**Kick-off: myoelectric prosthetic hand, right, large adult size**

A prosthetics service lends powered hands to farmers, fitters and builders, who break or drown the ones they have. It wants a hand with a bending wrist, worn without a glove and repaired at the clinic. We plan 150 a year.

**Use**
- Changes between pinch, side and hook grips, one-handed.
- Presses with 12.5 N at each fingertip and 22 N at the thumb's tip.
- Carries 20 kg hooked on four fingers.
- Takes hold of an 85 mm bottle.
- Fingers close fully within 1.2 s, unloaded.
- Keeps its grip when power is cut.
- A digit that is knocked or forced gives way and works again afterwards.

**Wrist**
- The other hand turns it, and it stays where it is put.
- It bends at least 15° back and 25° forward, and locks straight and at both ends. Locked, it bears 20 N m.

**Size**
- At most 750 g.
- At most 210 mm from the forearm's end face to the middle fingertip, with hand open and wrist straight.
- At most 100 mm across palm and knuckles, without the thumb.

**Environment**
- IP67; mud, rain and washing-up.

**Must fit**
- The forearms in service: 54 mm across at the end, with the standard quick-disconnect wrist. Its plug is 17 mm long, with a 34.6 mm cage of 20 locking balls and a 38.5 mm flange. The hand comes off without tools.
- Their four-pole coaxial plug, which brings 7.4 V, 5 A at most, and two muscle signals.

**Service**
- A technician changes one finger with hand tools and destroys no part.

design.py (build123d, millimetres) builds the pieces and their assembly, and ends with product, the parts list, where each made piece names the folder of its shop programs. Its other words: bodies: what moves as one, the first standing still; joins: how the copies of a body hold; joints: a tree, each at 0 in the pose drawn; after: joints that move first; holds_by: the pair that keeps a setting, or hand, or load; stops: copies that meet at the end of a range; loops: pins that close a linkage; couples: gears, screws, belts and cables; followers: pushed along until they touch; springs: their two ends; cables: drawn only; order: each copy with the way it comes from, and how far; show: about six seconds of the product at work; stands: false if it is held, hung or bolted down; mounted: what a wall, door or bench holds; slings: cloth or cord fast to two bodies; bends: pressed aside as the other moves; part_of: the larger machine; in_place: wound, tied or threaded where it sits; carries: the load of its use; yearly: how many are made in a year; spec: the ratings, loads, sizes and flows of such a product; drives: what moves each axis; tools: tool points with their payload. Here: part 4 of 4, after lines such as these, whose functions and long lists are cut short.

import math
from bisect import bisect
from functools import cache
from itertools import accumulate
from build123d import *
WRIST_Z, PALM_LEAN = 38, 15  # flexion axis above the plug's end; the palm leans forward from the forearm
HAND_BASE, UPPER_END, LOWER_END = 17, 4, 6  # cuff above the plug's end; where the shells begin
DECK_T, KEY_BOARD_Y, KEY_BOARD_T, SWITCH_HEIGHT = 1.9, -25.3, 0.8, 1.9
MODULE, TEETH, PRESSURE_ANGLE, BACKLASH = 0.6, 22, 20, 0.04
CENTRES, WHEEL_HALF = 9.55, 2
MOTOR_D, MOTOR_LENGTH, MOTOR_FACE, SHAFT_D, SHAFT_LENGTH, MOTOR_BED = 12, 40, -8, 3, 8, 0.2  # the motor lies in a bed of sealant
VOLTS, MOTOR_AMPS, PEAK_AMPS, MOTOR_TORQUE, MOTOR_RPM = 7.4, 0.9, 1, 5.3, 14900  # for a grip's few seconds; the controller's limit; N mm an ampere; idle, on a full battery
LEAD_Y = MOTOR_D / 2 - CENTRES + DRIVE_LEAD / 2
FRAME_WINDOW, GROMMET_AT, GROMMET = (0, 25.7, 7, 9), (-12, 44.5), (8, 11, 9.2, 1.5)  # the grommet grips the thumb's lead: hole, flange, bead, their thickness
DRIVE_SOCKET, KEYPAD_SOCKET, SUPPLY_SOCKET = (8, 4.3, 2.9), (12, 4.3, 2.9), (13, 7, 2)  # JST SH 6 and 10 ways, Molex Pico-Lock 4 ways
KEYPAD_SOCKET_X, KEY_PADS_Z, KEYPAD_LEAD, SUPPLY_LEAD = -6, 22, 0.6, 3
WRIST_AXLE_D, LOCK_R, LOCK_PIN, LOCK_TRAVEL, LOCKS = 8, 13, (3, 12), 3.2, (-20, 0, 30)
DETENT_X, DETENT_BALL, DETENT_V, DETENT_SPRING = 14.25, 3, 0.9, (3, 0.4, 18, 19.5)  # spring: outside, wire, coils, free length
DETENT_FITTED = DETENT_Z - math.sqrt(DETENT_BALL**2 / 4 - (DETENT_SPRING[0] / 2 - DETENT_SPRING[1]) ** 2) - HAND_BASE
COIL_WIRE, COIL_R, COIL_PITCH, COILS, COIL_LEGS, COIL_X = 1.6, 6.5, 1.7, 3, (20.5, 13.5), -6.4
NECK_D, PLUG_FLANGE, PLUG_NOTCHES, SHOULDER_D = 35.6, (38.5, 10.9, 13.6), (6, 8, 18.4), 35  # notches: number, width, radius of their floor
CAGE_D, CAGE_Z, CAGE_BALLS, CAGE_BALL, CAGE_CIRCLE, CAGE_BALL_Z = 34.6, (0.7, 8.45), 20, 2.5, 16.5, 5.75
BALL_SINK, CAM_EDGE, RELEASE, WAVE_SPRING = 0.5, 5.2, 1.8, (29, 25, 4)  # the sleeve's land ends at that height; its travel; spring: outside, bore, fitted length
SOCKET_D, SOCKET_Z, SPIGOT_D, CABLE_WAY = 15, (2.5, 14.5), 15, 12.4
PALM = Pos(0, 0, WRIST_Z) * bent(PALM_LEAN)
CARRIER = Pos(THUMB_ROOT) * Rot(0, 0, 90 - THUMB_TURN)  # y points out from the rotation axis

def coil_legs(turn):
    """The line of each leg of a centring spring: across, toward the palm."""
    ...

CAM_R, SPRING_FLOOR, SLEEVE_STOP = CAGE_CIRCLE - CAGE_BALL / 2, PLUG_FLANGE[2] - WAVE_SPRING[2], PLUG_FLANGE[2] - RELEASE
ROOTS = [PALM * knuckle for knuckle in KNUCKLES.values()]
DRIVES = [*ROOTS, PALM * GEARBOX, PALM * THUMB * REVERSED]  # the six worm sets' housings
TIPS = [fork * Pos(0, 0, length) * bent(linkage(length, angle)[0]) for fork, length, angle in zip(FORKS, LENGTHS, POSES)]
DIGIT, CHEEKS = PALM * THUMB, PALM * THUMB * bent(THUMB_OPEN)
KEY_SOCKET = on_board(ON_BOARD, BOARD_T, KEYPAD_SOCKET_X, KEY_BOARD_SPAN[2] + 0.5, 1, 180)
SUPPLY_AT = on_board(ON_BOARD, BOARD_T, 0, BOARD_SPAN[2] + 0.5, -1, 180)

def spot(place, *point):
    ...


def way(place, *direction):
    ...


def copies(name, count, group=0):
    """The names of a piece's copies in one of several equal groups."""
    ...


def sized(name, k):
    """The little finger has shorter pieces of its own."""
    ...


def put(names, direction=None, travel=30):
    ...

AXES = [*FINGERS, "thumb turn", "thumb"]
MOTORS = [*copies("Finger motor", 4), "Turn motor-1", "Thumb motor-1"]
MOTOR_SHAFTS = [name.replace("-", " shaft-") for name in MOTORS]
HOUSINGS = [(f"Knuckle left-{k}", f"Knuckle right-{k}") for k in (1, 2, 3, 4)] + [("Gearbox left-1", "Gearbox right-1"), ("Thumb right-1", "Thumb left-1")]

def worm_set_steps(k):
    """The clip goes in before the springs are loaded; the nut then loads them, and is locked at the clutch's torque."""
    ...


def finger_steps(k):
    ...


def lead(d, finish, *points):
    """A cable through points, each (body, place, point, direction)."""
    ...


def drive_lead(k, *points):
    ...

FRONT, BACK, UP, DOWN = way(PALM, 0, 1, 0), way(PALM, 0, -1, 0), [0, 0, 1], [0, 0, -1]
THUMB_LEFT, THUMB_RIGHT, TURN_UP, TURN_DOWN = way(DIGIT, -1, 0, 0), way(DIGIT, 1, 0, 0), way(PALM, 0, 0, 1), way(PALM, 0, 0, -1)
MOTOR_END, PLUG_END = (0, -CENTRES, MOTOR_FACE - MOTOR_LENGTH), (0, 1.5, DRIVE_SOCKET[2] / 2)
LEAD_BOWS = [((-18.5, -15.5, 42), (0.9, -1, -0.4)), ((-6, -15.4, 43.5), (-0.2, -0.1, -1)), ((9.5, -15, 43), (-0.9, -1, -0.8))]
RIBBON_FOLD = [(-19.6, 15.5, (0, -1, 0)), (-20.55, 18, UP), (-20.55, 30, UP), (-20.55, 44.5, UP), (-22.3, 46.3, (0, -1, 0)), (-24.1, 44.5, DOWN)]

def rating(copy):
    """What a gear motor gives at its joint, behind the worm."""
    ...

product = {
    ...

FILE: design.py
    "couples": [{"follows": f"{name} worm", "drive": name, "ratio": TEETH, "between": [f"Worm-{k + 1}", f"Worm wheel-{k + 1}"]} for k, name in enumerate(AXES)],
    "followers": [{"joint": "detent", "between": ["Detent ball-1", "Wrist axle-1"], "toward": -1}, {"joint": "release", "between": ["Lock sleeve-1", "Cam pin-1"], "toward": -1}],
    "stops": [{"joint": "lock", "at": 0, "between": ["Lock arm-1", "Wrist base-1"]}, {"joint": "lock", "at": LOCK_TRAVEL, "between": ["Lock button-1", "Wrist base-1"]},
              *({"joint": "wrist", "at": angle, "between": ["Rocker-1", "Wrist base-1"]} for angle in (LOCKS[0], LOCKS[-1])),
              {"joint": "release", "at": 0, "between": ["Lock sleeve-1", "Cage cap-1"]}, {"joint": "release", "at": RELEASE, "between": ["Lock sleeve-1", "Plug body-1"]}],
    "springs": [{"copy": "Sleeve spring-1", "from": ["wrist", [0, 0, PLUG_FLANGE[2]]], "to": ["lock sleeve", [0, 0, SPRING_FLOOR]]},
                {"copy": "Detent spring-1", "from": ["wrist", [DETENT_X, 0, HAND_BASE]], "to": ["detent", [DETENT_X, 0, HAND_BASE + DETENT_FITTED]]},
                *({"copy": copy, "from": ["wrist", [*coil_legs(turn)[0], WRIST_Z - COIL_LEGS[0]]], "to": ["palm", [*coil_legs(turn)[1], WRIST_Z + COIL_LEGS[1]]]} for copy, turn in zip(copies("Centring spring", 2), (1, -1)))],
    # Rubber covers that stretch and fold; they stop no joint
    "slings": [*([cover, "wrist", "palm"] for cover in ("Gaiter-1", "Back panel-1", "Front panel-1")), ["Thumb boot-1", "palm", "thumb"]],
    "bends": [*(["Knuckle block-1", shell] for pair in HOUSINGS[:4] for shell in pair), ["Friction ring-1", "Ball cage-1"]],
    # No drive has a brake of its own: its worm locks itself
    "drives": [{"joint": name, "by": [MOTORS[k], MOTOR_SHAFTS[k]], **rating(MOTORS[k]), "brake": True} for k, name in enumerate(AXES)],
    # 12.5 N at a fingertip, 22 N at the thumb's
    "tools": [{"on": f"Grip tip-{k + 1}", "at": spot(TIPS[k], 0, 5, 30), "payload_kg": 1.27} for k in range(4)] + [{"on": "Thumb pad-1", "at": spot(DIGIT, 0, -1, 62), "payload_kg": 2.24}],
    # Electrics. One rail: 7.4 V, 5 A at most, from the socket's battery and power switch, over the coaxial socket and the supply lead to the main board's fuse.
    # A 3.3 V regulator feeds the controller, the radio, the six encoders and the keypad (0.12 A). The supply lead also brings the two muscle signals.
    # Each motor (1 A at its current limit, 5 A for all) has one H-bridge with a shunt; its six-way lead carries both motor wires, the encoder's supply and its two channels.
    # The worms hold without current, so there are no brake outputs; the power switch cuts all drives. A ten-way ribbon reaches the three keys and five lights.
    # It is soldered to the key board, and lies in a fold that lets the upper shell swing aside while the gel is poured. The supply lead is threaded through the tray's nozzle before its contacts are latched into their plug.
    # At power-up, and after a clutch has let go, each digit opens at a third of its current onto its stop, where the controller zeroes its encoder; more current there re-seats the clutch.
    # With four fingers against the thumb, the controller holds each finger to 0.8 A, which keeps the thumb's clutch in.
    # The supply lead winds behind the wrist's springs and the thumb's lead loops over its rotation drive, with slack for both ends of each swing. The short finger leads are loose cores, bowed for the splay.
    "cables": [
        lead(SUPPLY_LEAD, "black rubber", ("wrist", Location(), (4, 0, SOCKET_Z[1]), UP), ("wrist", Location(), (-1.5, -2, 24.8), (-1, -0.7, 0.9)), ("palm", PALM, (-4.1, -12.3, -6.7), (0.6, -1, 1)),
             *(("palm", SUPPLY_AT, (0, y, SUPPLY_SOCKET[2] / 2), (0, -1, 0)) for y in (7, 1.5))),
        *(drive_lead(k, (f"{AXES[k]} knuckle", DRIVES[k], MOTOR_END, DOWN), ("palm", PALM, *bow)) for k, bow in enumerate(LEAD_BOWS)),
        drive_lead(3, ("little knuckle", DRIVES[3], (-4.2, -CENTRES - 4.3, MOTOR_END[2] + 2), (-1, -1, 0))),
        drive_lead(4, ("palm", DRIVES[4], (MOTOR_D / 2, -CENTRES, MOTOR_END[2] + 2), (1, 0, 0)), ("palm", PALM, (24.8, -3, 43.6), (-0.5, -1, 0.5)), ("palm", PALM, (20.9, -10.5, 44.6), (-0.6, -1, -0.4))),
        drive_lead(5, ("thumb", DIGIT, (0, LEAD_Y, -MOTOR_END[2] - 1), DOWN), ("thumb", DIGIT, (0, LEAD_Y, 20), DOWN), ("thumb", DIGIT, (0, 3, 12.7), (0, 1, -0.5)), ("carrier", DIGIT, (0, 11.5, 4.5), (0, 0.4, -1)),
                   ("carrier", PALM * CARRIER, (-3.5, 10, 13.5), (-0.4, -1, -0.3)), ("palm", PALM, (-12.5, 9, 39), (0.7, -0.7, 1)),
                   *(("palm", PALM, (GROMMET_AT[0], y, GROMMET_AT[1]), (0, -1, 0)) for y in (-2, -9))),
        lead(KEYPAD_LEAD, "grey plastic", ("palm", KEY_SOCKET, PLUG_END, (0, 1, 0)), *(("palm", PALM, (KEYPAD_SOCKET_X, y, z), heading) for y, z, heading in RIBBON_FOLD),
             ("palm", PALM, (KEYPAD_SOCKET_X, KEY_BOARD_Y + KEY_BOARD_T + KEYPAD_LEAD / 2, KEY_PADS_Z), DOWN)),
    ],
    "carries": [{"on": [sized("Sleeve", k) for k in range(4)], "newtons": 196, "way": way(PALM, 0, 0, 1)}],
    # Screws in metal threads go in with removable threadlocker; worm sets, wrist axle and plug are greased.
    "order": [
        *(step for k in range(4) for step in finger_steps(k)), *worm_set_steps(4), *worm_set_steps(5),
        {"group": "cage", "steps": [put("Ball cage-1"), put("Cam pin-1", UP, 12), put(copies("Cage ball", CAGE_BALLS), UP, 10), put("Cage cap-1", UP, 8), put("Lock sleeve-1", UP, 12), put("Sleeve spring-1", UP, 8)]},
        {"group": "plug", "steps": [put("Plug body-1"), put(copies("Drive pin", 2), DOWN, 6), put("Friction ring-1", DOWN, 12), put("Coaxial socket-1", DOWN, 20)]},
        {"group": "lock slide", "steps": [put("Wrist axle-1"), put("Lock arm-1", [-1, 0, 0], 20), put(copies("Lock pin", 2), [-1, 0, 0], 15)]},
        {"group": "turn drive", "steps": [
            put("@right half 5"), put("@worm set 5", TURN_DOWN, 25), put("@left half 5", TURN_DOWN, 25), put(["Head screw-5", *copies("Stem screw", 2, 4)], TURN_DOWN, 15),
            put("Turn cheek-1", TURN_DOWN, 8), put("Turn cheek-2", TURN_UP, 8), put("Cheek screw-1", TURN_DOWN, 8), put("Cheek screw-2", TURN_UP, 8)]},
        {"group": "thumb", "steps": [
            put("@right half 6"), put("@worm set 6", THUMB_RIGHT, 25), put("@left half 6", THUMB_RIGHT, 25), put(copies("Thumb screw", 3), THUMB_LEFT, 18),
            put("Thumb sleeve-1", way(DIGIT, 0, 0, 1), 50), put("Thumb pad-1", way(DIGIT, 0, 1, 0), 15),
            put("Flex cheek-1", THUMB_LEFT, 8), put("Flex cheek-2", THUMB_RIGHT, 8), put("Cheek screw-3", THUMB_LEFT, 8), put("Cheek screw-4", THUMB_RIGHT, 8)]},
        {"group": "fingers", "steps": [put("Knuckle block-1"), *(put(f"@finger {k + 1}", way(ROOTS[k], 0, 0, 1), 70) for k in range(4))]},
        {"group": "controller", "steps": [put("Main board-1"), put([*copies("Drive socket", 4), "Keypad socket-1"], BACK, 6), put([*copies("Drive socket", 2, 2), "Supply socket-1"], FRONT, 6)]},
        {"group": "tray", "steps": [put("Board tray-1"), {"put": ["Sound vent-1"], "path": [way(PALM, 0, -1, 0), way(PALM, 0, -1, 32)]}, put("@controller", TURN_UP, 35)]},
        {"group": "upper shell", "steps": [put("Upper shell-1"), put(copies("Key board insert", 3), FRONT, 6), put("Keypad-1", BACK, 8), put(copies("Light pipe", 5), BACK, 6), put("Key board-1", FRONT, 30), put(copies("Key board screw", 3), FRONT, 8)]},
        put("Wrist base-1"), put(copies("Centring spring", 2), UP, 15), put("Rocker-1", UP, 30), put("@lock slide", [-1, 0, 0], 60),
        put("Detent ball-1", DOWN, 20), put("Detent spring-1", DOWN, 20), put("@plug", DOWN, 15), put(copies("Base screw", 4), DOWN, 18), put("@cage", DOWN, 15), put("Ring nut-1", DOWN, 8),
        {"group": "chassis", "steps": [put("@fingers"), put("Frame-1", TURN_DOWN, 40), *(put(f"{piece}-{k + 1}", way(ROOTS[k], 0, 1, 0), 12) for piece in ("Splay pivot", "Splay screw") for k in range(4))]},
        put("@chassis", FRONT, 40), put(copies("Tang screw", 4), FRONT, 12), put("Grommet-1", FRONT, 10), put("@turn drive", FRONT, 30), put(copies("Ear screw", 3), FRONT, 25),
        put("@tray", BACK, 20), put(copies("Board screw", 2), BACK, 18), {"put": ["Potting-1"], "in_place": "poured"},
        put("@upper shell", BACK, 40), put(copies("Upper shell screw", 3), BACK, 25),
        {"put": ["Lower shell-1"], "path": [way(PALM, 0, 13, 0), way(PALM, -6, 6, 0), way(PALM, -6, 30, 0)]},  # round the thumb's cheeks
        put([*copies("Palm screw", 4), "Heel screw-1"], FRONT, 20), put("Palm pad-1", FRONT, 25),
        put("Carrier-1", way(PALM * CARRIER, 0, 1, 0), 20), put(copies("Carrier screw", 2), TURN_DOWN, 8), put(copies("Carrier screw", 2, 1), TURN_UP, 8),
        put("@thumb", way(CHEEKS, 0, -1, 0), 40), put(copies("Carrier screw", 2, 2), THUMB_LEFT, 10), put(copies("Carrier screw", 2, 3), THUMB_RIGHT, 10),
        put("Thumb boot-1", way(DIGIT, 0, 0, 1), 100), put("Gaiter-1", DOWN, 100), put("Back panel-1", [0, -1, 0], 25), put("Front panel-1", [0.4, 1, 0], 25),
        put("Lock button-1", [1, 0, 0], 25), put("Faceplate-1", BACK, 30),
    ],
    "show": [
        {"move": {"thumb turn": -5, "thumb": -38}, "seconds": 1.2},
        {"move": {"thumb turn": 60}, "seconds": 0.8},
        {"move": {"thumb": 34}, "seconds": 1.8},
        {"move": {"thumb turn": 0, "thumb": 0}, "seconds": 1.2},
        {"move": {"lock": LOCK_TRAVEL}, "seconds": 1},
    ],
    "stands": False,
    "mounted": ["Ball cage-1"],
    "part_of": "prosthetic arm",
    "spec": {"grams": 671, "volts": VOLTS, "ip": 67},
}
